**Kick-off: robot cell for palletizing yarn packages**

Spinning and twisting mills still move yarn packages by hand between trolleys and pallets. We want a catalogue cell that does it: a six-axis robot, its gripper, guards and trolleys. We plan 100 cells a year.

**The work**
- Packages are 360 mm across and 126 mm wide, weigh 10 kg and have a 100 mm bore. Their yarn mustn't be touched.
- Pallets are 1,130 x 1,110 x 120 mm and carry ten layers of nine packages, with a 6 mm separator sheet under each layer. The cell handles the sheets too.
- A trolley holds at least 40 packages. People push it in from the hall floor, without a ramp.
- The rate is 600 packages an hour, trolley changes included.

**The robot**
- It carries 165 kg at the tool flange, since we'll also sell the arm with heavier grippers.
- Its wrist reaches at least 2.4 m from the first axis.
- The tool face is ISO 9409-1-125-6-M10.

**The site**
- Guards and floor equipment fit in 7 x 7 m. Watched floor outside the guards may go beyond that.
- The floor may be opened to a depth of 650 mm.
- Supply is three-phase 400 V and air at 6 bar. The control cabinet is a separate project.
- The hall is at 5 to 40 °C, full of lint, and runs two shifts.
- Mills have a 1.5 t hoist, so no single lift may exceed that.
- Guarding follows ISO 13857 and ISO 13855.

**Money**
The list price is €220,000, so parts and labour must stay within €130,000.

**Means**
We have our own machining, gear cutting, fabrication, painting and electrical assembly. Our suppliers cover castings, forgings, extrusions, mouldings, pressings, springs, heat treatment, plating, circuit boards and catalogue drives.

## Design

## What 600 packages an hour leaves for one grip

A trolley of 48 packages lasts 288 s. Changing it takes about 17 s (2.2 m at 0.13 m/s), turning it 7 s, and five or six separator sheets perhaps 8 s each. That leaves about 220 s: 4.6 s a package singly, or nearly 14 s a grip in threes. Three also divides a layer of nine and a column of six.

| Choice | Taken | Weighed against it | Why that loses |
|---|---|---|---|
| Packages a grip | three | one | 4.6 s a cycle |
| A trolley's second face | turn the trolley | robot travels behind it | an aisle as wide as its 1,240 floor plate makes the cell 7.2 m deep |
| Robot's height | 600 pedestal | on the floor | under 100 of stretch left at the top layer |
| Shoulder | spring balancer and 4.9 kN m reducer | reducer alone | it would hold about 8.1 kN m |
| Wrist motors | behind the elbow | in the wrist | 29 kg at 1.1 m adds 0.3 kN m to the elbow |

## Stations round one arm

Two package pallets stand at the robot's sides, with the sheet stacks beside them. Three conveyor sections run across the rear of the cell. The pallets' far row is 2,113 from the waist axis. At the top layer the wrist works 1,982 above the floor, which is 1,851 from the shoulder. From a floor-mounted robot it would be 2,152, of the 2,249 that the links give.

A trolley has four columns, six levels and two faces: 48 pegs at 420 pitch. The middle section turns half round on a slewing bearing. Its gear motor runs at 26 rpm through 105:18, so half a turn takes 6.7 s. Conveyor and turntable stand in a stepped pit, 285 and 590 deep, which keeps the runways level with the hall floor.

## Holding 165 kg at full stretch

The load is 1,620 N at the flange. Link masses are estimates: upper arm 170 kg, elbow with motors 110, forearm 45, wrist 55.

| Axis | Static need, kN m | Rated, kN m | Motor and ratio |
|---|---|---|---|
| Waist | 2.6 to bring the payload alone to 110°/s in 1 s | 4.0 | 24 N m, 3 x 67 = 201 |
| Shoulder | 4.2 | 4.9 with balancer | 24 N m, 236 |
| Elbow | 3.1 | 3.7 | 24 N m, 185 |
| Roll, bend | 0.39 (1,620 N x 0.24 m) | 0.95 | 8 N m, 2.75 x 51 = 140 |
| Flange | load centre up to 0.3 m off axis | 0.49 | 8 N m, 2.75 x 35 = 96 |

The balancer's two nested springs give about 47 N/mm. With the arm 76° forward they are squeezed by 486, so they pull with 23 kN on a lever of 263 mm: 6.0 kN m. Their wire then sees about 775 MPa, at which new springs would settle and pull less, so the supplier presses both solid once before delivery. The shoulder's worst case is then the forearm folded back, where the balancer lifts too much.

The upper arm stands on one side only and bows outward, so the elbow's gearbox can swing past it. Halfway up, its hollow section sees about 10 MPa, so strength doesn't set the 11 mm wall.

The three wrist drives run through concentric shafts in the forearm. Splines let the wrist come off whole, at one ring of screws. The drives are coupled, and the controller must correct for it.

## Gripping by the bore

Each chuck spreads three rubber-sleeved fingers inside the core. They stand at a radius of 45.5 and need 4.5 of their 8 mm stroke to meet the bore. A spring spreads them and air closes them, so a lost air supply doesn't drop a package. The outer chucks slide by 48 from the pallet's 372 pitch to the trolley's 420. Four cups on 100 mm cylinders lift the sheets.

Gripper and packages weigh about 65 kg.

## Pieces at 100 cells a year

| Family | Material | Process, and what it asks |
|---|---|---|
| Foot, turret, upper arm, wrist body and housing | ductile iron | sand casting; draft, cores, 3 mm stock on seats |
| Elbow housing, forearm | aluminium A356, bought in T6 | cored casting; light, since elbow and shoulder carry them |
| Wrist cheek | aluminium 7075-T6 | milled from plate |
| Gripper plates and bars | aluminium 6061-T6 | sawn or laser-cut, drilled |
| Pedestal, conveyor, trolleys, fence | steel S235 | sawn tube and cut plate, welded |
| Balancer can and its rings | steel S355 | sawn and turned, welded |
| Robot's shafts, balancer pins, tool flange | 42CrMo4 | turned; journals ground |
| Gears | 16MnCr5 | hobbed or milled, hardened, bores ground |
| Balancer bushes | phosphor bronze | turned |
| Gaskets | NBR | laser-cut |
| Rear panes | polycarbonate | routed |

Cost decides several of these. Castings replace machining from solid, and trolleys are plain welded tube. Two servo motor sizes serve six axes, and one gear motor type serves three conveyors and the turntable.

Motors, cycloidal reducers, bearings, seals, chucks, cylinders, chains and safety devices are bought. The reducers' own angular-contact bearings are the joint bearings; the bend axis has a ball bearing on its other side as well.

## Keeping hands out

Guard mesh of 40 pitch and 2 wire leaves openings of 38, for which ISO 13857 asks 200 of distance. The controller must keep arm and load that far inside, and farther near the top of the 1.8 m fence, which can be reached over.

Under a panel, a gap of over 180 counts as a way in, and the lower rails alone would leave 200. Kick plates close it to 16.

The turning trolley's corner sweeps a radius of 997 and comes within about 150 of the rear mesh, so clear panes close that fence. The trolley is 3.2 m high, and at 1.8 m the fence could be reached over. It is therefore 2.5 m high, where 100 of distance is enough. Someone who leans on one post with 500 N at 1.6 m bends its top by about 27, which leaves about 120. Muted light curtains guard the trolley openings. At 30 mm resolution and a stop in 0.8 s, ISO 13855 asks 1,600 x 0.8 + 8 x (30 - 14) = 1,408 from them to the arm's work, but the nearest pallet corner is about 690 away. All curtains, those at the pallets too, begin 315 above the floor, where 300 is the most.

The pallets lie close to their curtains, so floor scanners watch 2,300 beyond the fence. They look from 300 above the floor, the least for their resolution of 70 mm. For a stop in 0.8 s, ISO 13855 then asks 1,600 x 0.8 + 1,080 = 2,360 from the pallet's edge; the field gives about 2,550.

## Cables through a waist that turns 360°

Motor leads, encoder cables, air and bus rise through a fixed tube of 88.9 bore. About 570 of their length takes the twist, 316° a metre at each end of travel, so the motor leads are loose single wires in a sleeve. Clamps then lead the harness along the arm's inner face to the gripper.

Gaskets close the foot's openings against lint, but the cable tube's top is open round the harness and still needs a cover. Lip seals close the joints, and a wiper guards the balancer's rod.

## Building and servicing it

The pedestal is welded, painted and anchored. Foot, waist reducer and turret are joined first, then go onto the pedestal as one unit. Upper arm, elbow housing, forearm and wrist follow, with all other reducers already fitted.

The motor pinions slide on by hand and are clamped by an end screw, so no press force enters a motor. Two radial 5 mm holes at each joint set its zero with a gauge.

## Check against the brief

| Target | Verdict |
|---|---|
| 165 kg at the flange | met statically with the load's centre at the tool face, on estimated masses; elbow and shoulder use about 85% of their rating. Acceleration to be tested |
| Reach 2.4 m | met: 2.6 m horizontally, with the shoulder at its 76° limit |
| 40 packages a trolley | met: 48 |
| 600 an hour | to be tested; it needs a grip in under 14 s |
| Packages, pallets and sheets | sizes met: a row of three takes 1,104 of the pallet's 1,110, and the closed fingers 91 of the 100 bore; grip and sheet separation to be tested |
| Yarn untouched | missed for cores with a wall under 17 mm: the push rings that strip the packages off the fingers are 134 across. They must become smaller than the core's outside diameter, which the mills have to give; whether the narrower rim still strips a package is to be tested |
| No ramp | met: runways at floor level. The skids must still climb 6 onto the chains, which is to be tested |
| Tool face | met: six M10 on a 125 circle, with an 80 recess and a 10 mm dowel hole |
| 7 x 7 m | met: 6.2 x 5.9 m over mats and post feet |
| Pit 650 | met: 590 |
| 1.5 t a lift | met by estimate: arm 1,170 kg, pedestal 750 kg, lifted apart |
| 400 V, 6 bar | met: all motors are 400 V types, and the gripper's cylinders give their 295 N at 6 bar |
| 5 to 40 °C, lint, two shifts | to be tested; chains and table gear are open and need cleaning, and the cable tube's top needs a cover |
| ISO 13857 | met at the floor and the rear by the sums: kick plates and panes leave 16 above the floor, and the 2.5 m rear fence stands about 150 from the turning trolley, where 100 is enough. A post bent by 27 leaves about 20 to spare; whether its foot and anchors give less than that is to be tested. Not shown for the 1.8 m fence: the controller's safe zone must be worked out for each height |
| ISO 13855 | distance met at the pallet openings for a stop in 0.8 s: the scanners look from 300, where 2,360 is enough and about 2,550 is there. The 0.8 s stop is assumed and is to be tested. Missed at the trolley openings, with 690 of 1,408: their curtains must move out or the robot stop sooner. The lowest beam of all curtains is missed too, and must come down from 315 to 300 |
| €130,000 | not costed, so parts and labour must be priced before release; castings, welded tube and repeated drives serve it |

Another weak spot:
- The waist's stop pin bends in a full-speed hit and is then replaced. Whether it still stops the laden arm at full stretch, or bends so far that the turret slips past, must be tested before release.

Open points, which the model below doesn't show yet:
- Push rings: the gripper's release waits for the core's size.
- Light curtains: all must begin at 300 or lower, and those at the trolley openings must move out unless the robot stops sooner.
- Cable tube: its top needs a cover round the harness.

design.py (build123d, millimetres) builds the pieces and their assembly, and ends with product, the parts list, where each made piece names the folder of its shop programs. Its other words: bodies: what moves as one, the first standing still; joins: how the copies of a body hold; joints: a tree, each at 0 in the pose drawn; stops: copies that meet at the end of a range; loops: pins that close a linkage; couples: gears, screws, belts and cables; followers: pushed along until they touch; springs: their two ends; order: each copy with the way it comes from, and how far; show: about six seconds of the product at work; stands: false if it is held, hung or bolted down; mounted: what a wall, door or bench holds; pushed: stays until it is moved on; yearly: how many are made in a year; spec: the ratings, loads, sizes and flows of such a product; drives: what moves each axis; tools: tool points with their payload; harnesses: wires and cables with their ends, holds and runs, cut to length. Part 1 of 7:

FILE: design.py
"""Six-axis 165 kg handling robot on its pedestal, with a three-chuck package gripper, in its cell."""

import functools
import math
from collections import namedtuple

from build123d import *


# ------------------------------------------------------------------ kinds of feature
# Turned outlines are lists of (diameter, place along the axis). A feature's plane looks out of the metal.
Seat = namedtuple("Seat", "plane d rise lead points", defaults=(0, ((0, 0),)))  # round floor on the plane, open for rise above it
Drill = namedtuple("Drill", "plane points d depth through sink", defaults=(True, 0))  # sink: the diameter of its countersink
Tap = namedtuple("Tap", "plane points d depth through pitch", defaults=(False, None))  # coarse, unless a pitch is given
Ream = namedtuple("Ream", "plane points d depth through", defaults=(False,))
Key = namedtuple("Key", "shaft w h sunk length tight", defaults=(0,))  # DIN 6885; the hub is ground so much under size (over, if negative)
Gear = namedtuple("Gear", "module teeth z0 z1")
Mitre = namedtuple("Mitre", "module teeth face hub back key")
Ring = namedtuple("Ring", "bore d width")
Motor = namedtuple("Motor", "flange plate body length cap pilot circle screw key reach")
Reducer = namedtuple("Reducer", "d flange pilot spigot height carrier bore sun gears case_holes case_screw out_holes out_screw ratio")


def polar(radius, angle):
    return radius * math.cos(math.radians(angle)), radius * math.sin(math.radians(angle))


def circle(d, count, start=None):
    return [polar(d / 2, (180 / count if start is None else start) + k * 360 / count) for k in range(count)]


def corners(x, y):
    return [(x, y), (-x, y), (-x, -y), (x, -y)]


def band(bore, d, z0, z1):
    return [(bore, z0), (d, z0), (d, z1), (bore, z1)]


def on_x(x, way=1, y=0, z=0):
    return Plane((x, y, z), (0, 1, 0), (way, 0, 0))


def on_y(y, way=1, x=0, z=0):
    return Plane((x, y, z), (1, 0, 0), (0, way, 0))


def on_z(z, way=1, x=0, y=0):
    return Plane((x, y, z), (1, 0, 0), (0, 0, way))


def spun(plane, angle):
    return Plane(plane.location * Rot(0, 0, angle))


# ------------------------------------------------------------------ axes and pose
PEDESTAL_H = 600
SHOULDER_X, SHOULDER_Z = 400, 680
UPPER_ARM, ELBOW_OFFSET, FOREARM, FLANGE_X = 1125, 230, 1100, 240
WAIST_ANGLE, SHOULDER_ANGLE, FOREARM_DIP = 75.5, 11, 26
ELBOW_ANGLE, BEND_ANGLE, FLANGE_ANGLE = FOREARM_DIP - SHOULDER_ANGLE, 90 - FOREARM_DIP, WAIST_ANGLE - 90

# ------------------------------------------------------------------ fits and threads
PITCH = {3: 0.5, 4: 0.7, 5: 0.8, 6: 1, 8: 1.25, 10: 1.5, 12: 1.75, 16: 2, 20: 2.5, 24: 3}
CLEAR = {3: 3.4, 4: 4.5, 5: 5.5, 6: 6.6, 8: 9, 10: 11, 12: 13.5, 16: 17.5, 20: 22}
HEAD = {3: 5.5, 4: 7, 5: 8.5, 6: 10, 8: 13, 10: 16, 12: 18, 16: 24, 20: 30}  # ISO 4762
HEX_KEY = {3: 2.5, 4: 3, 5: 4, 6: 5, 8: 6, 10: 8, 12: 10, 16: 14, 20: 17}
SLIP, PRESS, RUN = 0.05, 0.03, 0.1  # on the diameter
JOURNALS = {150: 150.015, 65: 65.014, 40: 40.012, 35: 35.01, 25: 25.02, 22: 22.009, 17: 17.01}  # ISO 286 k5 to m5, on made and bought shafts alike
BOND, SEAL_GRIP = 0.03, 0.25  # room for retaining compound round a bearing; a lip seal's oversize
STOCK, LEAD = 3, 0.8
BACKLASH = {0.8: 0.04, 1.25: 0.04, 2: 0.1, 2.5: 0.125, 3: 0.1, 6: 0.15}
PILOT_FIT, BUSH_CLOSES, SHIM = 0.02, 0.05, 0.5  # a pilot's bore is so much over, and its spigot under (H7/h7); a bush closes so much when it is pressed in
CORD, CORD_GAP, CORD_CORNER = 2, 1.55, 2.8  # an O-ring, squeezed by a fifth between two faces or in a chamfer
GREASE_THREAD, GREASE_PITCH = 10, 1  # DIN 71412 nipples and DIN 906 plugs


def milled(d):
    """The bore for a spigot that is too large for the boring head."""
    return d + PILOT_FIT


def grease_port(plane, depth, points=((0, 0),)):
    return [Tap(plane, points, GREASE_THREAD, 10, pitch=GREASE_PITCH), Drill(plane, points, 6, depth)]


def zero_hole(axis, radius, angle):
    """Each axis is mastered by two of these radial holes, one in each link: a two-pin gauge enters them only at zero."""
    return Ream(Plane(axis.location * Rot(0, 0, angle) * on_x(radius).location), [(0, 0)], 5, 6)


# ------------------------------------------------------------------ motors and reducers
PINION_FIT = 0.03  # a motor pinion's bore is so much over (F6 on a k6 shaft): it slides onto its key by hand, and the end screw clamps it to the shaft's shoulder
MAIN_MOTOR = Motor(176, 20, 168, 285, 130, 114.3, 200, 12, Key(35, 10, 8, 5, 50, -PINION_FIT), 79)
WRIST_MOTOR = Motor(130, 14, 120, 255, 104, 110, 145, 8, Key(22, 6, 6, 3.5, 40, -PINION_FIT), 58)
MOTOR_SPIGOT, ENCODER_L, SOCKET = 4, 45, 30
END_SCREW, END_THREAD, END_SINK = 8, 19, 17.92
KEEPERS, KEEPER_T, DRAW_BOLT_GRIP = {"Waist": 44, "Wrist": 28}, 6.35, 82
KEEPER_CUTS = [Drill(on_z(KEEPER_T), [(0, 0)], CLEAR[END_SCREW], KEEPER_T, sink=END_SINK)]
O_RINGS = {"Main O-ring": 110, "Wrist O-ring": 106, "Forearm O-ring": 199.6}  # bore as fitted
KIDNEY_R, KIDNEY_SPAN, KIDNEY_W = 48, 33, 22
KIDNEY_HOLES = [polar(KIDNEY_R, a + k * KIDNEY_SPAN / 3) for a in (0, 120, 240) for k in (-3, -1, 1, 3)]
WAIST = Reducer(520, 75, 440, 20, 150, 400, 152, 180, 20, circle(485, 24), 16, circle(350, 18), 16, 67)
SHOULDER = Reducer(325, 50, 275, 18, 95, 250, 62, 34, 18, circle(302, 24), 12, circle(216, 16), 12, 236)
ELBOW = Reducer(295, 45, 250, 16, 85, 232, 62, 34, 16, circle(273, 24), 10, circle(206, 16), 12, 185)
ROLL = Reducer(230, 36, 190, 12, 70, 174, 50, 84, 14, circle(210, 16), 8, circle(150, 12), 10, 51)
BEND = Reducer(190, 24, 158, 8, 46, 142, 26, 44, 10, circle(174, 16), 8, KIDNEY_HOLES, 10, 51)
FLANGE = Reducer(159, 20, 133, 8, 44, 118, 20, 26, 10, circle(146, 16), 6, circle(100, 12), 8, 35)
WEB, WEB_GRIP = 60, 42  # from a main motor's flange to its reducer; under the carrier's screws
CARRIER_WASHER = Ring(13, 20, 2)  # ISO 7092, hardened, under the heads that bear on aluminium
FOREARM_WASHER = Ring(10.5, 20, 2)  # ISO 7089, 300 HV
INPUT_SEAL = Ring(55, 72, 8)  # DIN 3760


def motor_seat(m, plane, bore, depth, through=False):
    """Pilot, with room for an O-ring on its floor, shaft bore and four threads for a servo motor."""
    pilot = MOTOR_SPIGOT + CORD_GAP
    return [
        Seat(plane.offset(-pilot), milled(m.pilot), pilot, LEAD),
        Seat(plane.offset(-depth), bore, depth - pilot, LEAD),
        Tap(plane, circle(m.circle, 4), m.screw, 2 * m.screw, through),
    ]


def case_seat(r, plane):
    """Pilot and bolt ring for a reducer's case."""
    return [Seat(plane.offset(-r.spigot - 1), milled(r.pilot), r.spigot + 1, LEAD), Tap(plane, r.case_holes, r.case_screw, 2 * r.case_screw + 2)]


def carrier_seat(r, plane, rim, grip, web, counterbore):
    """Pilot for a reducer's carrier, and its holes, counterbored from the web's far side."""
    far = Plane(plane.offset(-grip).origin, plane.x_dir, -plane.z_dir)
    return [
        Seat(plane, milled(r.carrier), rim, LEAD),
        Seat(far, counterbore, web - grip + 1, 0, r.out_holes),
        Drill(plane, r.out_holes, CLEAR[r.out_screw], grip),
    ]


# ------------------------------------------------------------------ pedestal
FLOOR_PLATE, FLOOR_CLIP = (1400, 1240, 25.4), 105
FLOOR_PLATE_CUTS = [Drill(on_z(FLOOR_PLATE[2]), corners(595, 530) + corners(200, 530) + corners(595, 150), 24, FLOOR_PLATE[2])]  # for M20 anchors
FLOOR_WINDOW, LEG_VENT = (460, 360, 40), 150  # between the sills and inside each leg, where the plate carries nothing
TOP_PLATE, TOP_CORNER, TOP_HOLE = (960, 850, 29), 45, 460  # faced after welding
BEAM, BEAM_WALL, BEAM_R = 203.2, 6.35, 10
FRAME_X, FRAME_Y = 900, 800
LEGS = corners((FRAME_X - BEAM) / 2, (FRAME_Y - BEAM) / 2)
LEG_H = PEDESTAL_H - TOP_PLATE[2] - BEAM - FLOOR_PLATE[2]
GUSSET, GUSSET_T = [(0, 0), (215, 0), (215, 45), (35, 215), (0, 215)], 19.05
GUSSET_HOLE, GUSSET_HOLE_AT = 50, (75, 75)

# ------------------------------------------------------------------ foot (z = 0 on the pedestal, connector box toward -y)
FOOT_SLAB, FOOT_CLIP, FOOT_RELIEF = (850, 760, 40), 65, 3
FOOT_BOLTS, FOOT_BOLT_Z, FOOT_SPOT = corners(385, 262) + corners(305, 338), 36, 42
FOOT_WASHER = Ring(21, 37, 3)  # ISO 7089, 300 HV; the bolts end 3 above the beams
FOOT_PADS, FOOT_PAD_D = corners(338, 293), 150
FOOT_DOWELS = [(348, 303), (-348, -303)]
TOP_PLATE_CUTS = [Tap(on_z(TOP_PLATE[2]), FOOT_BOLTS, 20, TOP_PLATE[2], True), Ream(on_z(TOP_PLATE[2]), FOOT_DOWELS, 16, TOP_PLATE[2], True)]
FOOT_DRUM = [(0, FOOT_RELIEF), (600, FOOT_RELIEF), (574, 292), (562, 300), (0, 300)]
WAIST_Z = 160  # the waist reducer's output face
FOOT_WELL = [(0, WAIST_Z + 6), (520, WAIST_Z + 6), (536, WAIST_Z + 14), (546, 301), (0, 301)]
FOOT_VAULT = [(0, 0), (574, 0), (562, 128), (542, 138), (0, 138)]
FOOT_WALL = 13
HAUNCH = [(FOOT_RELIEF, 420, 215), (170, 372, 150), (235, 270, 130)]  # z, half length, half width
NOSE = [(FOOT_RELIEF, 215, 375), (170, 150, 335), (235, 130, 265)]
BOX_H, BOX_BACK, BOX_SLANT, BOX_HALF = 215, -482, 9, 232
PANEL = Plane((0, BOX_BACK + 110 * math.tan(math.radians(BOX_SLANT)), 110), (1, 0, 0), (0, *polar(1, 180 - BOX_SLANT)))
PANEL_SIZE, PANEL_WINDOW, PANEL_SCREWS = (400, 170), (340, 120), corners(186, 73) + [(0, 73), (0, -73)]
LID = on_z(BOX_H, y=-378)
LID_SIZE, LID_WINDOW, LID_SCREWS = (300, 120), (250, 84), corners(138, 50)
LID_GRIP = (50.8, 50.8, 3, 40)  # a slice of square tube
SHEET_T, GASKET_T = 3.04, 1
TUBE_SEAT, TUBE_BORE = 100, 88.9
TUBE_BEARING, TUBE_SLEEVE, TUBE_SEAL = Ring(100, 125, 13), Ring(100, 105, 30), Ring(105, 125, 12)  # 6820; the seal's hard land; DIN 3760
FOOT_CLAMP, FOOT_DRAIN = on_z(138, -1, y=-235), on_z(138, -1, y=67)
FOOT_EARTHS = [on_z(138, -1, -108, -186), on_z(138, -1, 108, -215)]  # for the protective earth and for the screens
# A plate in a rebate closes the foot and its connector box from below; a plug in it lies under the waist's grease drain
BELLY_Z, BELLY_T, BELLY_PLAY = 10, 1.9, 2
BELLY_HALF = [(231, BOX_BACK + 2), (231, -208), (416, -208), (416, 208), (231, 208), (231, 371)]
BELLY_SCREWS = [*corners(409, 200), *corners(225, 201), *[(side * x, y) for side in (1, -1) for x, y in ((409, 0), (224, 364), (224, -340), (200, -473))], (0, 364), (0, -473)]
EARTH_WASHER, EARTH_RING_T = Ring(6.4, 11, 0.7), 0.8  # DIN 6798 A; DIN 46234
CLAMP_HOLES = [(-32, 0), (32, 0)]
WAIST_RANGE, DOG_W, DOG_R, DOG_TOP = (-180, 180), 56, 374, 353
TIP_D, TIP_ENDS, TIP_ANGLE, TIP_Y, TIP_Z, TIP_PIVOT = 44.45, (-22, 222), 17, 348, 120, 16
TIP_PIN = band(0, TIP_D, *TIP_ENDS)
TIP_CUTS = [Drill(on_y(TIP_D / 2), [(0, 0)], TIP_PIVOT + 0.5, TIP_D)]
TIP_SOCKET, TIP_SOCKET_W, TIP_POCKET_W = [(43, 75), (75, 215)], 80, 46.5  # half its outline in x and z; its width and its pocket's along y
FOOT_CUTS = [
    Seat(on_z(0, -1), FOOT_PAD_D + 6, STOCK + 1, 0, FOOT_PADS),
    Seat(on_z(WAIST_Z), milled(WAIST.carrier), 6, LEAD),
    Seat(on_z(136), TUBE_SEAT, WAIST_Z - 136, LEAD),
    Seat(on_z(FOOT_BOLT_Z), FOOT_SPOT, 6, 0, FOOT_BOLTS),
    Seat(on_z(140, -1), HEAD[16] + 4, 4, 0, WAIST.out_holes),
    Drill(on_z(WAIST_Z), WAIST.out_holes, CLEAR[16], WAIST_Z - 140),
    Drill(on_z(FOOT_SLAB[2]), FOOT_BOLTS, CLEAR[20], FOOT_SLAB[2] + STOCK),
    Ream(on_z(FOOT_SLAB[2]), FOOT_DOWELS, 16, FOOT_SLAB[2], True),
    Tap(PANEL, PANEL_SCREWS, 6, FOOT_WALL, True),
    Tap(LID, LID_SCREWS, 6, FOOT_WALL, True),
    Tap(FOOT_CLAMP, CLAMP_HOLES, 6, 14),
    *[Tap(face, [(0, 0)], 6, 14) for face in FOOT_EARTHS],
    Tap(on_z(BELLY_Z, -1), [(x, -y) for x, y in BELLY_SCREWS], 5, 11),
    *grease_port(FOOT_DRAIN, WAIST_Z - 138),
    Ream(on_y(TIP_Y + TIP_SOCKET_W / 2, 1, 0, TIP_Z), [(0, 0)], TIP_PIVOT, TIP_SOCKET_W, True),
    zero_hole(on_z(280), 287.5, 0),
]

# ------------------------------------------------------------------ turret (x forward, y left, z from the pedestal)
TURRET_Z, DECK_Z, DECK_UNDER = WAIST_Z + WAIST.height, 410, 378
TURRET_RING = [(0, TURRET_Z - STOCK), (640, TURRET_Z - STOCK), (638, 328), (624, 336), (586, 338), (582, 362), (560, 368), (556, DECK_Z), (0, DECK_Z)]
TURRET_HOLLOW = [(0, 300), (434, 300), (432, 356), (510, 360), (524, 370), (524, 386), (512, 392), (112, 392), (112, 420), (0, 420)]
DECK = [(122, 385), (-262, 385), (-312, 170), (-312, -130), (-170, -262), (130, -272), (292, -80), (292, 125), (165, 270)]
BALANCER_Y, TRUNNION_X, BALANCER_LEVER = 255, -340, 265
EAR_GAP, EAR_T, EAR_BOSS, EAR_BEND = 175, 30, 112, 105
EAR_FACE = EAR_GAP + EAR_T + 4
OUTER_EAR = [(-255, DECK_UNDER), (125, DECK_UNDER), (125, 416), (-385, 822), (-452, 690), (-300, 482)]
INNER_EAR = [(-268, 400), (290, 400), (400, 850), (130, 770), (-400, 770), (-445, 680), (-300, 482)]
ARCH, ARCH_R = [(-105, 380), (112, 380), (112, 640), (-105, 640)], 80
CHEEK, CHEEK_Y = [(112, 400), (270, 345), (305, 345), (505, 530), (400, 700), (240, 760), (112, 560)], (-8, 112)
CHEEK_POCKET = [(137, DECK_Z - 2), (280, DECK_Z - 2), (296, 372), (388, 458), (270, 510), (195, 620), (137, 550)]
SHOULDER_Y = 10  # the shoulder reducer's output face
DRUM_R = 195
DRUM = [(66, SHOULDER_Y - WEB - STOCK), (262, SHOULDER_Y - WEB - STOCK), (290, -30), (366, -22), (2 * DRUM_R, -10), (2 * DRUM_R, 120), (350, 120),
        (342, 4), (286, 4), (278, SHOULDER_Y + 6), (186, SHOULDER_Y + 6), (180, -26), (116, -26), (110, SHOULDER_Y + 6), (66, SHOULDER_Y + 6)]
CENTRE_GEAR, WAIST_PINION = Gear(2.5, 96, 361, 385), Gear(2.5, 32, 53, MAIN_MOTOR.reach + 1)
WAIST_MOTOR_ANGLE, WAIST_MOTOR_Z = -97, 440
WAIST_MOTOR = spun(on_z(WAIST_MOTOR_Z, 1, *polar(CENTRE_GEAR.module * (CENTRE_GEAR.teeth + WAIST_PINION.teeth) / 2, WAIST_MOTOR_ANGLE)), WAIST_MOTOR_ANGLE)
SHOULDER_MOTOR = on_y(SHOULDER_Y - WEB, -1, SHOULDER_X, SHOULDER_Z)
SHOULDER_RANGE = (-60, 76)
STOP_R, STOP_ANGLE, STOP_D, BUFFER = 230, 40, 50, (63, 40)
BUFFER_LUG, BUFFER_Y, BUFFER_STUD = (92, 64, 40), 88, 12


def buffer_face(limit, way):
    """The lug's face behind a shoulder buffer, which the stop pin meets one degree beyond the limit."""
    at = Pos(SHOULDER_X, BUFFER_Y, SHOULDER_Z) * Rot(0, STOP_ANGLE + limit + way, 0)
    return Plane(at * Plane((way * (STOP_D / 2 + BUFFER[1]), 0, STOP_R), (0, 0, 1), (-way, 0, 0)).location)


BUFFER_FACES = [buffer_face(SHOULDER_RANGE[0], -1), buffer_face(SHOULDER_RANGE[1], 1)]
EAR_FACES = [on_y(BALANCER_Y + way * EAR_FACE, way, TRUNNION_X, SHOULDER_Z) for way in (1, -1)]
PIN_D, PIN_SEAT, PIN_HOLES = 40, 50, circle(68, 4)
PIN_SHOULDER = EAR_GAP - 4  # the balancer runs between the pins' shoulders, clear of the cast ears
FORK_PADS, FORK_PAD = [on_y(BALANCER_Y + EAR_FACE + STOCK, 1, x, 515) for x in (-50, -225)], (56, 38)  # for transport brackets
TURRET_CLAMPS = [on_y(BALANCER_Y - EAR_GAP - EAR_T - 14, -1, 0, 690), Plane(Pos(SHOULDER_X, 5, SHOULDER_Z) * Rot(0, 5, 0) * Pos(0, 0, DRUM_R + 16) * Rot(25, 0, 0))]
CLAMP_PAD = (90, 30)
WAIST_GREASE = [(150, -130), (-190, -40)]
TURRET_FIXTURE = [Drill(on_z(DECK_Z), [(70, 335), (-200, 330), *WAIST_GREASE], CLEAR[6], DECK_Z - DECK_UNDER), Drill(on_y(CHEEK_Y[1]), [(190, -500), (320, -445)], CLEAR[6], 26),
                  Drill(on_y(BALANCER_Y - EAR_GAP), [(-100, -730), (70, -740), (160, -690)], CLEAR[6], EAR_T)]  # holes to bolt it down by
TURRET_CUTS = [
    Seat(on_z(TURRET_Z, -1), 650, STOCK + 1),
    *case_seat(WAIST, on_z(TURRET_Z, -1)),
    Seat(on_z(DECK_Z + 1, -1), TUBE_SEAL.d, 19, LEAD),
    Seat(WAIST_MOTOR, 262, STOCK + 1),
    *motor_seat(MAIN_MOTOR, WAIST_MOTOR, 92, 86),
    Seat(SHOULDER_MOTOR, 280, STOCK + 1),
    *motor_seat(MAIN_MOTOR, SHOULDER_MOTOR, INPUT_SEAL.d, WEB + 1),
    *carrier_seat(SHOULDER, on_y(SHOULDER_Y, 1, SHOULDER_X, SHOULDER_Z), 6, WEB_GRIP, WEB, HEAD[12] + 2),
    *[Seat(face, EAR_BOSS + 8, STOCK + 1) for face in EAR_FACES],
    *[Seat(face.offset(-EAR_T - 5), PIN_SEAT, EAR_T + 5, LEAD) for face in EAR_FACES],
    *[Tap(face, PIN_HOLES, 8, 18) for face in EAR_FACES],
    *[Tap(face, [(0, 0)], BUFFER_STUD, 20) for face in BUFFER_FACES],
    *[Tap(face, [(0, 0)], 12, 20) for face in FORK_PADS],
    *[Tap(face, CLAMP_HOLES, 6, 14) for face in TURRET_CLAMPS],
    Tap(on_z(DECK_Z), WAIST_GREASE, GREASE_THREAD, 18, True, GREASE_PITCH),
    zero_hole(on_z(319), 319.5, -90),
    zero_hole(on_y(105, 1, SHOULDER_X, SHOULDER_Z), DRUM_R, 0),
]
CABLE_TUBE = [(TUBE_BORE, 138), (TUBE_SEAT + 3 * PRESS, 138), (TUBE_SEAT + 3 * PRESS, WAIST_Z), (107.95, WAIST_Z), (107.95, CENTRE_GEAR.z1 - TUBE_BEARING.width),
              (TUBE_SEAT + PRESS, CENTRE_GEAR.z1 - TUBE_BEARING.width), (TUBE_SEAT + PRESS, CENTRE_GEAR.z1 + TUBE_SLEEVE.width), (TUBE_BORE, CENTRE_GEAR.z1 + TUBE_SLEEVE.width)]
SLEEVE_KEY = Key(150, 12, 8, 5, 28, PRESS)
SUN_TOP = TURRET_Z + WAIST.spigot + WAIST.gears
CENTRE_BLANK = [(150, SUN_TOP), (176, SUN_TOP), (176, CENTRE_GEAR.z0), (245, CENTRE_GEAR.z0), (245, CENTRE_GEAR.z1), (150, CENTRE_GEAR.z1)]
WAIST_PINION_BLANK = [(35, 12), (56, 12), (56, WAIST_PINION.z0), (85, WAIST_PINION.z0), (85, WAIST_PINION.z1), (35, WAIST_PINION.z1)]

# ------------------------------------------------------------------ upper arm (z from the shoulder to the elbow)
ARM_ROWS = [  # z, half width inside, half width outside, y of the inner face, y of the outer face
    (-50, 176, 168, 130, 352), (60, 180, 156, 131, 372), (180, 160, 131, 157, 397), (300, 140, 120, 213, 420), (430, 130, 116, 243, 436),
    (570, 127, 114, 252, 441), (710, 129, 114, 254, 436), (830, 133, 116, 256, 423), (900, 136, 119, 259, 412), (1030, 143, 132, 267, 366),
    (UPPER_ARM, 146, 140, 270, 324)]
ARM_WALL, ARM_EDGE, ARM_CROWN = 11, 12, 2.2  # the crown is the draft of both broad faces
ARM_CREASE = 8  # at this row the outer face breaks toward the elbow
ARM_FOOT_Y, ELBOW_Y = SHOULDER_Y + SHOULDER.height, 180
ARM_HEAD_Y = ELBOW_Y + ELBOW.height
ARM_HUB = [(0, ARM_FOOT_Y - STOCK), (336, ARM_FOOT_Y - STOCK), (336, 125), (380, 125), (380, 244), (370, 250), (0, 250)]
ARM_HUB_RECESS = [(0, 95), (270, 95), (268, 146), (0, 146)]
ARM_HUB_HOLLOW = [(0, 160), (320, 160), (344, 172), (344, 228), (324, 238), (0, 238)]
ARM_HEAD = [(0, ARM_HEAD_Y - STOCK), (302, ARM_HEAD_Y - STOCK), (302, 318), (286, 328), (0, 328)]
ARM_HEAD_RECESS = [(0, 255), (245, 255), (243, 303), (0, 303)]
ARM_HEAD_DISH = [(0, 332), (256, 332), (262, 329), (272, 329), (326, 420), (0, 420)]
ARM_HEAD_DISC = [(0, 320), (258, 320), (258, 330), (252, 334), (0, 334)]
HEEL_SLOPE = [(396, 200), (312, -80), (460, -80), (460, 413)]  # y, z
HEEL_UNDER = [(200, 80), (160, 70), (20, 42), (-215, -50), (-215, -80), (200, -80)]  # x, z
HEEL_HOLLOWS = [([(-200, -28), (15, 57), (112, 76), (112, 130), (-128, 200), (-200, 98)], 211), ([(-250, 45), (-215, 5), (-180, 5), (-180, 115)], 294)]  # outline, y
ARM_HEAD_WALL = [(0, 240), (312, 240), (312, 329), (352, 420), (0, 420)]
LUG_R, LUG_Y, LUG_ROOT, LUG_HOLLOW = 48, 198, (-138, 262), (-205, 122)
EYE_W, EYE_R, EYE_PIN_D = 50, 42, 35
LUG_FACE = on_y(322, 1, -BALANCER_LEVER)
ARM_PADS, ARM_PAD = [Plane((0, 433, z), (1, 0, 0), (0, *polar(1, tilt))) for z, tilt in ((311, -9), (829, 9))], (112, 38)  # for a dress pack
ARM_CLAMPS = [on_y(234, -1, 0, 440), on_y(246, -1, 0, 640)]
CORE_HOLES, CORE_HOLE_D = [on_y(242, -1, 0, 540), on_y(249, -1, 0, 810)], 80
BRACKET, BRACKET_SCREWS, BRACKET_HOLE, BRACKET_HOLE_AT = (40, 90, 60), [(-26, -28), (-26, 28)], 26, (20, 38)
ARM_BRACKET = on_y(252, -1, 110, 865)
STOP_FACE, STOP_DEPTH = on_y(125, -1, *polar(STOP_R, 90 - STOP_ANGLE)), 45
STOP_BOSS = [(0, 0), (92, 0), (98, -55), (24, -110), (0, -110)]
STOP_CORE = [(0, 1), (STOP_D - 2 * STOCK, 1), (STOP_D - 2 * STOCK - 2, STOCK - STOP_DEPTH), (0, STOCK - STOP_DEPTH)]  # the pin's seat is cored, then bored
ELBOW_RANGE = (-230, 74)  # from the upper arm, and short of where the wrist would meet the turret; with the shoulder's travel the forearm sweeps 440 degrees
ELBOW_STOP_R, ELBOW_LUG, ELBOW_DOG_Y = 192, (60, 50), 205  # the elbow's two buffers meet the flanks of a wedge on the arm's inner face squarely
DOG_FLANK = math.radians(179 - (ELBOW_RANGE[1] - ELBOW_RANGE[0]) / 2)
ELBOW_DOG = [(side * ((ELBOW_STOP_R + v) * math.tan(DOG_FLANK) - (ELBOW_LUG[1] / 2 + BUFFER[1]) / math.cos(DOG_FLANK)), v) for side, v in corners(1, 28)]
FORK_GAP, FORK_FLOOR, FORK_Z = EYE_W + 2, EYE_R + 10 - BALANCER_LEVER, (-70, 140)  # both cheeks are milled
ARM_GREASE = [(on_x(190, 1, 138), 57), (on_z(-190, -1, 0, 138), 57), (on_x(151, 1, 297, UPPER_ARM), 31), (on_z(UPPER_ARM + 151, 1, 0, 297), 31)]  # port, depth
ARM_FIXTURE = [Drill(on_y(y, way), [polar(179, way * a) for a in (35, 70, 110, 145)], CLEAR[6], 62.5) for y, way in ((125, -1), (250, 1))]  # holes to bolt it down by
ARM_CUTS = [
    Seat(on_y(ARM_FOOT_Y, -1), 340, STOCK + 1),
    *case_seat(SHOULDER, on_y(ARM_FOOT_Y, -1)),
    Seat(on_y(ARM_HEAD_Y, -1, 0, UPPER_ARM), 312, 12),
    *case_seat(ELBOW, on_y(ARM_HEAD_Y, -1, 0, UPPER_ARM)),
    *[Seat(face.offset(-26), CORE_HOLE_D, 27) for face in CORE_HOLES],
    Seat(LUG_FACE, 76, 30),
    Seat(LUG_FACE.offset(-43), EYE_PIN_D, 43, LEAD),
    Seat(on_y(BALANCER_Y - EYE_W / 2, -1, -BALANCER_LEVER), EYE_PIN_D, BALANCER_Y - EYE_W / 2 - LUG_Y, LEAD),
    Tap(LUG_FACE, circle(54, 3, 0), 6, 14),
    Seat(STOP_FACE.offset(-STOP_DEPTH), STOP_D, STOP_DEPTH, LEAD),
    *[cut for port in ARM_GREASE for cut in grease_port(*port)],
    *[Tap(face, [(-22, 0), (22, 0)], 8, 20, True) for face in ARM_PADS],
    *[Tap(face, CLAMP_HOLES, 6, 22, True) for face in ARM_CLAMPS],
    Tap(ARM_BRACKET, BRACKET_SCREWS, 8, 20, True),
    zero_hole(on_y(165), 190, 0),
    zero_hole(on_y(305, -1, 0, UPPER_ARM), 151, 135),
]
STOP_PIN = [(0, 1 - STOP_DEPTH), (STOP_D + 2 * PRESS, 1 - STOP_DEPTH), (STOP_D + 2 * PRESS, 64), (0, 64)]

# ------------------------------------------------------------------ balancer (z from the trunnions toward the eye, x along the trunnions)
EYE_AT = (SHOULDER_X - TRUNNION_X - polar(BALANCER_LEVER, SHOULDER_ANGLE)[0], polar(BALANCER_LEVER, SHOULDER_ANGLE)[1])
EYE_Z, BALANCER_TILT = math.hypot(*EYE_AT), math.degrees(math.atan2(EYE_AT[1], EYE_AT[0]))
CAN_D, CAN_WALL, CAN_BACK, CAN_FRONT = 304.8, 7.94, -205, 345
CAN_BORE = CAN_D - 2 * CAN_WALL
CAP_HOLES, COVER_HOLES = circle(324, 12), circle(130, 6)
CAN_RING = [(CAN_D + 0.4, CAN_FRONT - 25), (342, CAN_FRONT - 25), (342, CAN_FRONT), (CAN_D + 0.4, CAN_FRONT)]
CAN_END = [(104, -228), (270, -228), (296, -218), (296, CAN_BACK), (288, CAN_BACK), (288, CAN_BACK + 4), (270, CAN_BACK + 4), (270, -213), (104, -213)]
CAN_COVER = [(0, -236), (152, -236), (152, -228), (103.8, -228), (103.8, -225), (0, -225)]
ROD_D, ROD_BUSH_D = 50.8, 60
SPRING_SPIGOTS, SPRING_STEP = (156, 219), 8  # cap and plate centre both springs
CAN_CAP = [(ROD_BUSH_D, CAN_FRONT - 20), (SPRING_SPIGOTS[0], CAN_FRONT - 20), (SPRING_SPIGOTS[0], CAN_FRONT - SPRING_STEP), (SPRING_SPIGOTS[1], CAN_FRONT - SPRING_STEP),
           (SPRING_SPIGOTS[1], CAN_FRONT), (342, CAN_FRONT), (342, CAN_FRONT + 18), (338, CAN_FRONT + 20), (104, CAN_FRONT + 20), (96, CAN_FRONT + 45), (ROD_BUSH_D, CAN_FRONT + 45)]
ROD_WIPER, ROD_BUSH_END, ROD_BUSH_BORE = Ring(ROD_D, 60.33, 4.76), CAN_FRONT + 53, ROD_D + RUN + BUSH_CLOSES
ROD_BUSH = [(ROD_BUSH_BORE, CAN_FRONT - 16), (ROD_BUSH_D + 2 * PRESS, CAN_FRONT - 16), (ROD_BUSH_D + 2 * PRESS, CAN_FRONT + 45), (72, CAN_FRONT + 45), (72, ROD_BUSH_END),
            (ROD_WIPER.d, ROD_BUSH_END), (ROD_WIPER.d, ROD_BUSH_END - ROD_WIPER.width), (ROD_BUSH_BORE, ROD_BUSH_END - ROD_WIPER.width)]
# Grease goes from a nipple in the cap's hub round the bush, and through two holes into a groove in its bore
ROD_GREASE_Z = CAN_FRONT + 32
ROD_GREASE = on_x(51, 1, 0, ROD_GREASE_Z)
ROD_BUSH_GROOVES = [(d, ROD_GREASE_Z - 3, ROD_GREASE_Z + 3) for d in (ROD_BUSH_BORE + 2, ROD_BUSH_D - 2)]
PISTON_Z, PISTON_T, PISTON_D, EYE_NECK = -170, 18, 286.4, 72
GUIDE_BAND, GUIDE_BAND_Z = Ring(283.4, 288.4, 9.7), PISTON_Z - 14  # ISO 10766; it carries the plate in the can, so that the bush takes no moment
PISTON = [(24.5, PISTON_Z - PISTON_T), (PISTON_D, PISTON_Z - PISTON_T), (PISTON_D, GUIDE_BAND_Z), (GUIDE_BAND.bore, GUIDE_BAND_Z), (GUIDE_BAND.bore, GUIDE_BAND_Z + GUIDE_BAND.width),
          (PISTON_D, GUIDE_BAND_Z + GUIDE_BAND.width), (PISTON_D, PISTON_Z), (SPRING_SPIGOTS[1], PISTON_Z), (SPRING_SPIGOTS[1], PISTON_Z + SPRING_STEP),
          (SPRING_SPIGOTS[0], PISTON_Z + SPRING_STEP), (SPRING_SPIGOTS[0], PISTON_Z + 20), (24.5, PISTON_Z + 20)]
ROD_THREAD, ROD_NECK, ROD_NECK_L, ROD_FRONT = 24, 19.5, 11, EYE_Z - EYE_NECK
ROD = [(0, PISTON_Z - 44), (ROD_THREAD, PISTON_Z - 44), (ROD_THREAD, PISTON[-1][1]), (ROD_D, PISTON[-1][1]), (ROD_D, ROD_FRONT), (ROD_NECK, ROD_FRONT),
       (ROD_NECK, ROD_FRONT + ROD_NECK_L), (ROD_THREAD, ROD_FRONT + ROD_NECK_L), (ROD_THREAD, ROD_FRONT + 31), (0, ROD_FRONT + 31)]
ROD_FLATS, ROD_FLATS_Z = (46, 24), PISTON_Z + 60  # it is held here while the eye is tightened to 400 N m; they never reach the bush
# 47 N/mm together: 11 kN with the arm upright, 23 kN at the end of its travel. A jack in place of the can's cover holds the rod out while the eye is pinned
# The wire sees up to 775 MPa, so the supplier presets both springs (presses them solid once) before delivery
SPRINGS, SPRING_SQUEEZE = {"outer": (24, 270, 7.5), "inner": (18, 196, 10.5)}, 245  # wire, outside, coils; each is so much longer when it is free
SPRING_SEATS = {"outer": (PISTON_Z, CAN_FRONT), "inner": (PISTON_Z + SPRING_STEP, CAN_FRONT - SPRING_STEP)}
SPRING_FITTED = {k: front - back for k, (back, front) in SPRING_SEATS.items()}
TRUNNION_D, TRUNNION_BUSH_D, EYE_BUSH_D = 76, 48, 42
TRUNNION_END = PIN_SHOULDER - 3.5
TRUNNION = [(TRUNNION_D - 0.3, CAN_BORE / 2), (TRUNNION_D - 0.3, TRUNNION_END), (TRUNNION_BUSH_D, TRUNNION_END), (TRUNNION_BUSH_D, CAN_BORE / 2)]
TRUNNION_BUSH = [(PIN_D + SLIP + BUSH_CLOSES, 145), (TRUNNION_BUSH_D + 2 * PRESS, 145), (TRUNNION_BUSH_D + 2 * PRESS, TRUNNION_END), (62, TRUNNION_END), (62, TRUNNION_END + 3),
                 (PIN_D + SLIP + BUSH_CLOSES, TRUNNION_END + 3)]
TRUNNION_PIN = [(0, 145 - EAR_FACE), (PIN_D - SLIP, 145 - EAR_FACE), (PIN_D - SLIP, PIN_SHOULDER - EAR_FACE), (PIN_SEAT - SLIP, PIN_SHOULDER - EAR_FACE), (PIN_SEAT - SLIP, 0),
                (88, 0), (88, 10), (0, 10)]
LIFTING_BOSS, LIFTING_AT = [(0, 145), (19.8, 145), (19.8, CAN_D / 2), (36, CAN_D / 2), (36, 170), (0, 170)], (-145, 255)
EYE_BUSH = [(EYE_PIN_D + SLIP + BUSH_CLOSES, -EYE_W / 2), (EYE_BUSH_D + 2 * PRESS, -EYE_W / 2), (EYE_BUSH_D + 2 * PRESS, EYE_W / 2), (EYE_PIN_D + SLIP + BUSH_CLOSES, EYE_W / 2)]
EYE_PIN = [(0, LUG_Y - LUG_FACE.origin.Y), (EYE_PIN_D - SLIP, LUG_Y - LUG_FACE.origin.Y), (EYE_PIN_D - SLIP, 0), (69, 0), (69, 6), (0, 6)]
EYE_LOCK_X = 7 - EYE_NECK  # two set screws clamp the rod's neck, behind its thread, so that it can't back out
EYE_CUTS = [Seat(on_z(-EYE_W / 2 - 1), EYE_BUSH_D, EYE_W + 1, LEAD), Tap(on_x(-EYE_NECK, -1), [(0, 0)], ROD_THREAD, 36),
            *[Tap(on_z(way * EYE_W / 2, way, EYE_LOCK_X), [(0, 0)], 6, (EYE_W - ROD_NECK) / 2, True) for way in (1, -1)]]

# ------------------------------------------------------------------ elbow housing and forearm (x along the forearm, from the elbow)
GEARBOX_X, GEARBOX_Z, GEARBOX_Y, GEARBOX_R = (150, 274), (62, 368), (-150, ELBOW_Y - 6), 16
GEARBOX_HOLLOW = ((176, 252), (-130, 150), (92, 347))
SIDE_R, SIDE_Y = 148, ELBOW_Y - WEB
SIDE_PLATE = [polar(SIDE_R, -62), (225, -20), (GEARBOX_X[1] - 2, 80), (GEARBOX_X[1] - 2, 215), (152, 215), (112, 168), polar(SIDE_R, 100)]
BELLY = [(SIDE_Y + 10, 128, 216, -12), (60, 138, 214, 25), (-40, 165, 212, 66)]  # y, x from, x to, lowest z
BELLY_HOLLOW = [(156, 156, 202, 6), (125, 150, 202, 6), (60, 156, 200, 42), (0, 176, 198, 66)]
SIDE_HOLLOW = [(153, -52), (208, -6), (250, 100), (250, 190), (160, 190), (76, 136), (133, 85), (153, 25)]
SIDE_GROOVE = [(116, 140), (174, 140), (178, ELBOW_Y + 7), (112, ELBOW_Y + 7)]  # only inside the carrier's screws; outside them the web is solid
FOREARM_X, FOREARM_PILOT, FOREARM_HOLES = 280, 200, circle(230, 12)
WRIST_WHEEL, WRIST_PINION_TEETH, WHEEL_W = Gear(2, 66, 0, 18), 24, 18
WRIST_CENTRES = WRIST_WHEEL.module * (WRIST_WHEEL.teeth + WRIST_PINION_TEETH) / 2
WRIST_MOTOR_ANGLES = {"roll": 36, "bend": 144, "flange": 240}
WHEEL_X = {"roll": 228, "bend": 204, "flange": 180}

WRIST_MOTORS = {k: on_x(GEARBOX_X[0], -1, polar(WRIST_CENTRES, a)[0], ELBOW_OFFSET + polar(WRIST_CENTRES, a)[1]) for k, a in WRIST_MOTOR_ANGLES.items()}
ELBOW_MOTOR = on_y(SIDE_Y, -1)
ELBOW_PADS, ELBOW_PAD = [on_y(ELBOW_Y, 1, 212, z) for z in (310, 225)], (70, 24)
GREASE_BOSS, GREASE_BOSS_D = on_y(ELBOW_Y + 10, 1, 197, 107), 62
TOP_PADS, TOP_PAD = [on_z(GEARBOX_Z[1] + 8, 1, 215, y) for y in (-105, 40)], [(90, 50), (60, 130)]
ELBOW_BRACKET = on_y(GEARBOX_Y[0], -1, 245, 265)
ELBOW_CLAMP_ANGLE = 195
ELBOW_CLAMP = Plane((polar(SIDE_R + 8, ELBOW_CLAMP_ANGLE)[0], SIDE_Y + 16, polar(SIDE_R + 8, ELBOW_CLAMP_ANGLE)[1]),
                    (polar(1, ELBOW_CLAMP_ANGLE - 90)[0], 0, polar(1, ELBOW_CLAMP_ANGLE - 90)[1]), (polar(1, ELBOW_CLAMP_ANGLE)[0], 0, polar(1, ELBOW_CLAMP_ANGLE)[1]))
ELBOW_FIXTURE = [Drill(on_y(SIDE_Y - STOCK, -1), [polar(135, a) for a in (110, 230, 300)], CLEAR[6], GEARBOX_Y[1] - SIDE_Y + STOCK)]  # holes to bolt it down by
ELBOW_LUG_ANGLE, ELBOW_LUG_DRAFT, ELBOW_BUFFER_Y = sum(ELBOW_RANGE) / 2 + 90, 1, 224  # the lug carries a buffer on each flank
ELBOW_LUG_TOP = spun(on_y(ELBOW_BUFFER_Y + 28, 1, *polar(ELBOW_STOP_R, ELBOW_LUG_ANGLE)), -ELBOW_LUG_ANGLE)
ELBOW_BUFFERS = [Plane(ELBOW_LUG_TOP.location * Rot(0, 0, a) * Pos(ELBOW_LUG[1] / 2, 0) * Rot(0, 90 - ELBOW_LUG_DRAFT, 0) * Pos(28, 0)) for a in (90, -90)]
ELBOW_CUTS = [
    Seat(ELBOW_MOTOR, 246, STOCK + 1),
    *motor_seat(MAIN_MOTOR, ELBOW_MOTOR, INPUT_SEAL.d, WEB + 1),
    *carrier_seat(ELBOW, on_y(ELBOW_Y), 6, WEB_GRIP, WEB, CARRIER_WASHER.d + 1),
    *[Seat(face, 176, 12) for face in WRIST_MOTORS.values()],
    *[cut for face in WRIST_MOTORS.values() for cut in motor_seat(WRIST_MOTOR, face, 58, 28)],
    Seat(on_x(FOREARM_X, 1, 0, ELBOW_OFFSET), 270, STOCK + 1),
    Seat(on_x(GEARBOX_HOLLOW[0][1] - 1, 1, 0, ELBOW_OFFSET), milled(FOREARM_PILOT), FOREARM_X - GEARBOX_HOLLOW[0][1] + 1, CORD_CORNER),
    Tap(on_x(FOREARM_X, 1, 0, ELBOW_OFFSET), FOREARM_HOLES, 10, FOREARM_X - GEARBOX_HOLLOW[0][1], True),
    *[Tap(face, [(-20, 0), (20, 0)], 8, 14) for face in ELBOW_PADS + TOP_PADS],
    *grease_port(GREASE_BOSS, 36),
    *grease_port(TOP_PADS[1], 30),
    Tap(ELBOW_CLAMP, CLAMP_HOLES, 6, 14),
    Tap(ELBOW_BRACKET, BRACKET_SCREWS, 8, 12),
    *[Tap(face, [(0, 0)], BUFFER_STUD, 19) for face in ELBOW_BUFFERS],
    zero_hole(on_y(160, -1), SIDE_R - 0.4, 135),
]
ROLL_X = 770  # the roll reducer's case
OUTER_BEARING, MIDDLE_BEARING, INNER_BEARING = Ring(65, 90, 13), Ring(40, 52, 7), Ring(17, 26, 5)  # 6913, 6808, 6803
OUTER_BEARINGS_X, FLOAT = (281, 679), 2  # the front one floats in its bore, so far from the shoulder
# Each shaft has a lip seal (DIN 3760) on a hard, ground sleeve, which is also the spacer between its bearing and its wheel
OUTER_SLEEVE, MIDDLE_SLEEVE, INNER_SLEEVE = Ring(65, 75, 35), Ring(40, 45, 17), Ring(17, 20, 16)
OUTER_SEAL, MIDDLE_SEAL, INNER_SEAL, NECK_SEAL = Ring(75, 95, 10), Ring(45, 52, 4), Ring(20, 26, 4), Ring(45, 65, 8)
OUTER_SEALS_X = (270, 694)
FOREARM_SKIN = [(254, 300), (208, 302), (204, 338), (190, 342), (186, 356), (152, 415), (150, 420), (150, 662), (182, 680), (186, 712), (230, 726)]
FOREARM_CORE = [(182, 738), (146, 722), (120, 706), (78, 705), (78, 668), (126, 652), (126, 415), (156, 340), (156, 314), (78, 303)]
FOREARM_CAST = [(78, 267), (FOREARM_PILOT + 6, 267), (FOREARM_PILOT + 6, 276), (254, 277), *FOREARM_SKIN, (230, ROLL_X + 2), (184, ROLL_X + 3), *FOREARM_CORE]
FOREARM_REAR = [(260, FOREARM_X), (FOREARM_PILOT - PILOT_FIT, FOREARM_X), (FOREARM_PILOT - PILOT_FIT, 271), (FOREARM_PILOT - 2, 270), (OUTER_SEAL.d + 2, 270), (OUTER_SEAL.d, 271),
                (OUTER_SEAL.d, 280), (91, 280), (90 + BOND, 280.5), (90 + BOND, 294), (70, 294)]
FOREARM_FRONT = [(240, ROLL_X), (ROLL.pilot + 2, ROLL_X), (milled(ROLL.pilot), ROLL_X - 1), (milled(ROLL.pilot), ROLL_X - ROLL.spigot - 1), (OUTER_SEAL.d + 3, ROLL_X - ROLL.spigot - 1),
                 (OUTER_SEAL.d + 3, 706), (OUTER_SEAL.d, 704.5), (OUTER_SEAL.d, 694), (92, 694), (90 + BOND, 693), (90 + BOND, OUTER_BEARINGS_X[1] - FLOAT), (70, OUTER_BEARINGS_X[1] - FLOAT)]
FOREARM_SCREW_FACE = (209, 298)
FOREARM_PADS, FOREARM_PAD = [spun(on_z(84, 1, x), 90) for x in (432, 648)], (64, 24)
SMALL_CLAMP_HOLES = [(-19, 0), (19, 0)]
ROLL_GREASE, ROLL_DRAIN = on_y(138, 1, 738), on_y(-115, -1, 738)
FOREARM_CUTS = [
    Drill(on_x(FOREARM_X, -1), FOREARM_HOLES, CLEAR[10], 22),
    case_seat(ROLL, on_x(ROLL_X))[1],
    *[Tap(face, SMALL_CLAMP_HOLES, 6, 13) for face in FOREARM_PADS],
    *grease_port(ROLL_GREASE, 50),
    *grease_port(ROLL_DRAIN, 28),
    zero_hole(on_x(740), 115, 90),
]

# ------------------------------------------------------------------ wrist transmission
SHAFT_KEYS = {"roll": Key(65, 6, 6, 3.5, 16, 0.05), "bend": Key(40, 6, 6, 3.5, 16, 0.04), "flange": Key(17, 5, 5, 3, 12, 0.015)}
BIG_MITRE, SMALL_MITRE = Mitre(3, 26, 12, 54, 70, SHAFT_KEYS["bend"]._replace(tight=0.015)), Mitre(3, 18, 10, 30, 38, SHAFT_KEYS["flange"])
MITRE_WHEEL = BIG_MITRE._replace(back=49, key=BIG_MITRE.key._replace(length=12))
BIG_SHIM, SMALL_SHIM = Ring(40, 50, SHIM), Ring(17, 24, SHIM)  # DIN 988, behind each mitre gear, chosen to set the mesh
NECK_BEARING, CROSS_BEARING, NOSE_BEARING = Ring(40, 62, 12), Ring(17, 35, 10), Ring(17, 40, 12)
SIDE_BEARING, SIDE_SLEEVE, SIDE_SEAL = Ring(80, 100, 10), Ring(80, 85, 15), Ring(85, 100, 7)  # 6816; the seal's hard land; DIN 3760
ROLL_SUN_X = ROLL_X - ROLL.spigot - 1
MIDDLE_BEARING_X, INNER_BEARING_X = WHEEL_X["bend"] + WHEEL_W + MIDDLE_SLEEVE.width, WHEEL_X["flange"] + WHEEL_W + INNER_SLEEVE.width
MIDDLE_SEAT, INNER_SEAT = MIDDLE_BEARING.d + BOND + 0.04, INNER_BEARING.d + BOND + 0.03  # the wheels close them so much, and go on before these bearings
NOSE_Z, NECK_BEARINGS_Z, STUB_BEARING_Z = SMALL_MITRE.back + SHIM, (BIG_MITRE.back + SHIM, 150), 201
SPLINES, SPLINE_L, SPLINE_NECK, SPLINE_GAP = {"bend": (1.25, 28), "flange": (0.8, 17)}, 16, 12, 2  # module, teeth
SPLINE_Z = {"bend": 191, "flange": STUB_BEARING_Z + INNER_BEARING.width + INNER_SLEEVE.width}  # where each stub's neck begins
COUPLING_TUBES, COUPLING_L, SHAFT_BORE = {"bend": (31.75, 47.625), "flange": (12.7, 23.812)}, 2 * SPLINE_L + SPLINE_GAP + SPLINE_NECK, 22.225
STUB_END = {k: z + SPLINE_NECK + SPLINE_L for k, z in SPLINE_Z.items()}
SHAFT_END = {k: FOREARM - z - SPLINE_GAP for k, z in STUB_END.items()}


def shaft_outline(seat, bar, x0, x1, x2=None, x3=None):
    d = JOURNALS[seat]
    return [(size, x) for size, x in ((d, x0), (d, x1), (bar, x1), (bar, x2), (d, x2), (d, x3)) if x is not None]


def spline(axis, end):
    return Gear(*SPLINES[axis], end - SPLINE_L, end)


def splined(axis, d, end):
    """A shaft of this diameter ends in a neck, where the hob runs out, and the spline's blank."""
    module, teeth, z0, z1 = spline(axis, end)
    neck, tips = module * (teeth - 3), module * (teeth + 2)
    return [(d, z0 - SPLINE_NECK), (neck, z0 - SPLINE_NECK), (neck, z0), (tips, z0), (tips, z1)]


SHAFTS = {
    "roll": [(MIDDLE_SEAT, WHEEL_X["roll"]), *shaft_outline(65, 69.85, WHEEL_X["roll"], OUTER_BEARINGS_X[0] + OUTER_BEARING.width, OUTER_BEARINGS_X[1], ROLL_SUN_X),
             (47.625, ROLL_SUN_X), (47.625, MIDDLE_BEARING_X + MIDDLE_BEARING.width), (MIDDLE_SEAT, MIDDLE_BEARING_X + MIDDLE_BEARING.width)],
    "bend": [(INNER_SEAT, WHEEL_X["bend"]), *shaft_outline(40, 44.45, WHEEL_X["bend"], MIDDLE_BEARING_X + MIDDLE_BEARING.width), *splined("bend", 44.45, SHAFT_END["bend"]),
             (26, SHAFT_END["bend"]), (26, SHAFT_END["bend"] - 62), (SHAFT_BORE, SHAFT_END["bend"] - 62),
             (SHAFT_BORE, INNER_BEARING_X + INNER_BEARING.width), (INNER_SEAT, INNER_BEARING_X + INNER_BEARING.width)],
    "flange": [(0, WHEEL_X["flange"]), *shaft_outline(17, 19.05, WHEEL_X["flange"], INNER_BEARING_X + INNER_BEARING.width), *splined("flange", 19.05, SHAFT_END["flange"]),
               (0, SHAFT_END["flange"])],
}
STUB_FRONT = NOSE_Z + NOSE_BEARING.width
STUBS = {
    "bend": [(26, STUB_FRONT), *shaft_outline(40, 44.45, STUB_FRONT, NECK_BEARINGS_Z[0] + NECK_BEARING.width, NECK_BEARINGS_Z[1]), *splined("bend", JOURNALS[40], STUB_END["bend"]),
             (INNER_BEARING.d + BOND, STUB_END["bend"]), (INNER_BEARING.d + BOND, STUB_BEARING_Z - 1), (SHAFT_BORE, STUB_BEARING_Z - 1), (SHAFT_BORE, STUB_FRONT + 2), (26, STUB_FRONT + 2)],
    "flange": [(0, 24.5), *shaft_outline(17, 20.637, 24.5, STUB_FRONT, STUB_BEARING_Z), *splined("flange", JOURNALS[17], STUB_END["flange"]), (0, STUB_END["flange"])],
}
STUB_KEYS_Z = {"bend": STUB_FRONT + 10, "flange": 31.5}
KEYS_X = {"roll": (WHEEL_X["roll"] + 9, ROLL_SUN_X - 14), "bend": (WHEEL_X["bend"] + 9,), "flange": (WHEEL_X["flange"] + 9,)}
WHEEL_BLANKS = {k: [(key.shaft, 0), (136, 0), (136, WHEEL_W), (key.shaft, WHEEL_W)] for k, key in SHAFT_KEYS.items()}
PINIONS = {k: Gear(2, WRIST_PINION_TEETH, x - GEARBOX_X[0] - 1, x - GEARBOX_X[0] + WHEEL_W + 1) for k, x in WHEEL_X.items()}
PINION_END = WRIST_MOTOR.reach + 1  # the keeper's seat
PINION_BLANKS = {k: [(22, 12), (38, 12), (38, g.z0), (52, g.z0), (52, g.z1), *[(30 if g.z1 > PINION_END else 38, z) for z in (g.z1, PINION_END)], (22, PINION_END)]
                 for k, g in PINIONS.items()}
WRIST_BACK = ROLL_X + ROLL.height - FOREARM
NECK_SEAT, NECK_COLLAR = 88, 106
NECK_SHOULDER, NECK_SEAL_Z = NECK_BEARINGS_Z[0] + NECK_BEARING.width, NECK_BEARINGS_Z[1] + NECK_BEARING.width + FLOAT
NECK_CARTRIDGE = [(NECK_SEAL.d, WRIST_BACK), (NECK_COLLAR, WRIST_BACK), (NECK_COLLAR, WRIST_BACK + 8), (NECK_SEAT + 3 * PRESS, WRIST_BACK + 8), (NECK_SEAT + 3 * PRESS, WRIST_BACK + 58),
                  (80, WRIST_BACK + 62), (80, -BIG_MITRE.back - 1), (62 + BOND, -BIG_MITRE.back - 1), (62 + BOND, -NECK_SHOULDER), (53.975, -NECK_SHOULDER),
                  (53.975, FLOAT - NECK_BEARINGS_Z[1]), (62 + BOND, FLOAT - NECK_BEARINGS_Z[1]), (62 + BOND, -NECK_SEAL_Z), (NECK_SEAL.d, -NECK_SEAL_Z)]
CROSS_GEAR, CROSS_SEAT, CASE_FLOOR = Gear(2, 60, 107, 125), 62, 100
CROSS_X = CROSS_GEAR.module * CROSS_GEAR.teeth
CROSS_BEARINGS_Z = (48, 93)
CROSS_CARTRIDGE = [(35 + BOND, 48), (CROSS_SEAT - BOND, 48), (CROSS_SEAT - BOND, CASE_FLOOR), (69, CASE_FLOOR), (69, 103), (35 + BOND, 103), (35 + BOND, 93),
                   (30, 93), (30, 58), (35 + BOND, 58)]
CROSS_SHAFT = [(0, 24.5), *shaft_outline(17, 22, 24.5, NOSE_Z, CROSS_BEARINGS_Z[0], CROSS_GEAR.z1), (0, CROSS_GEAR.z1)]
CROSS_KEYS_Z = (31.5, 115)
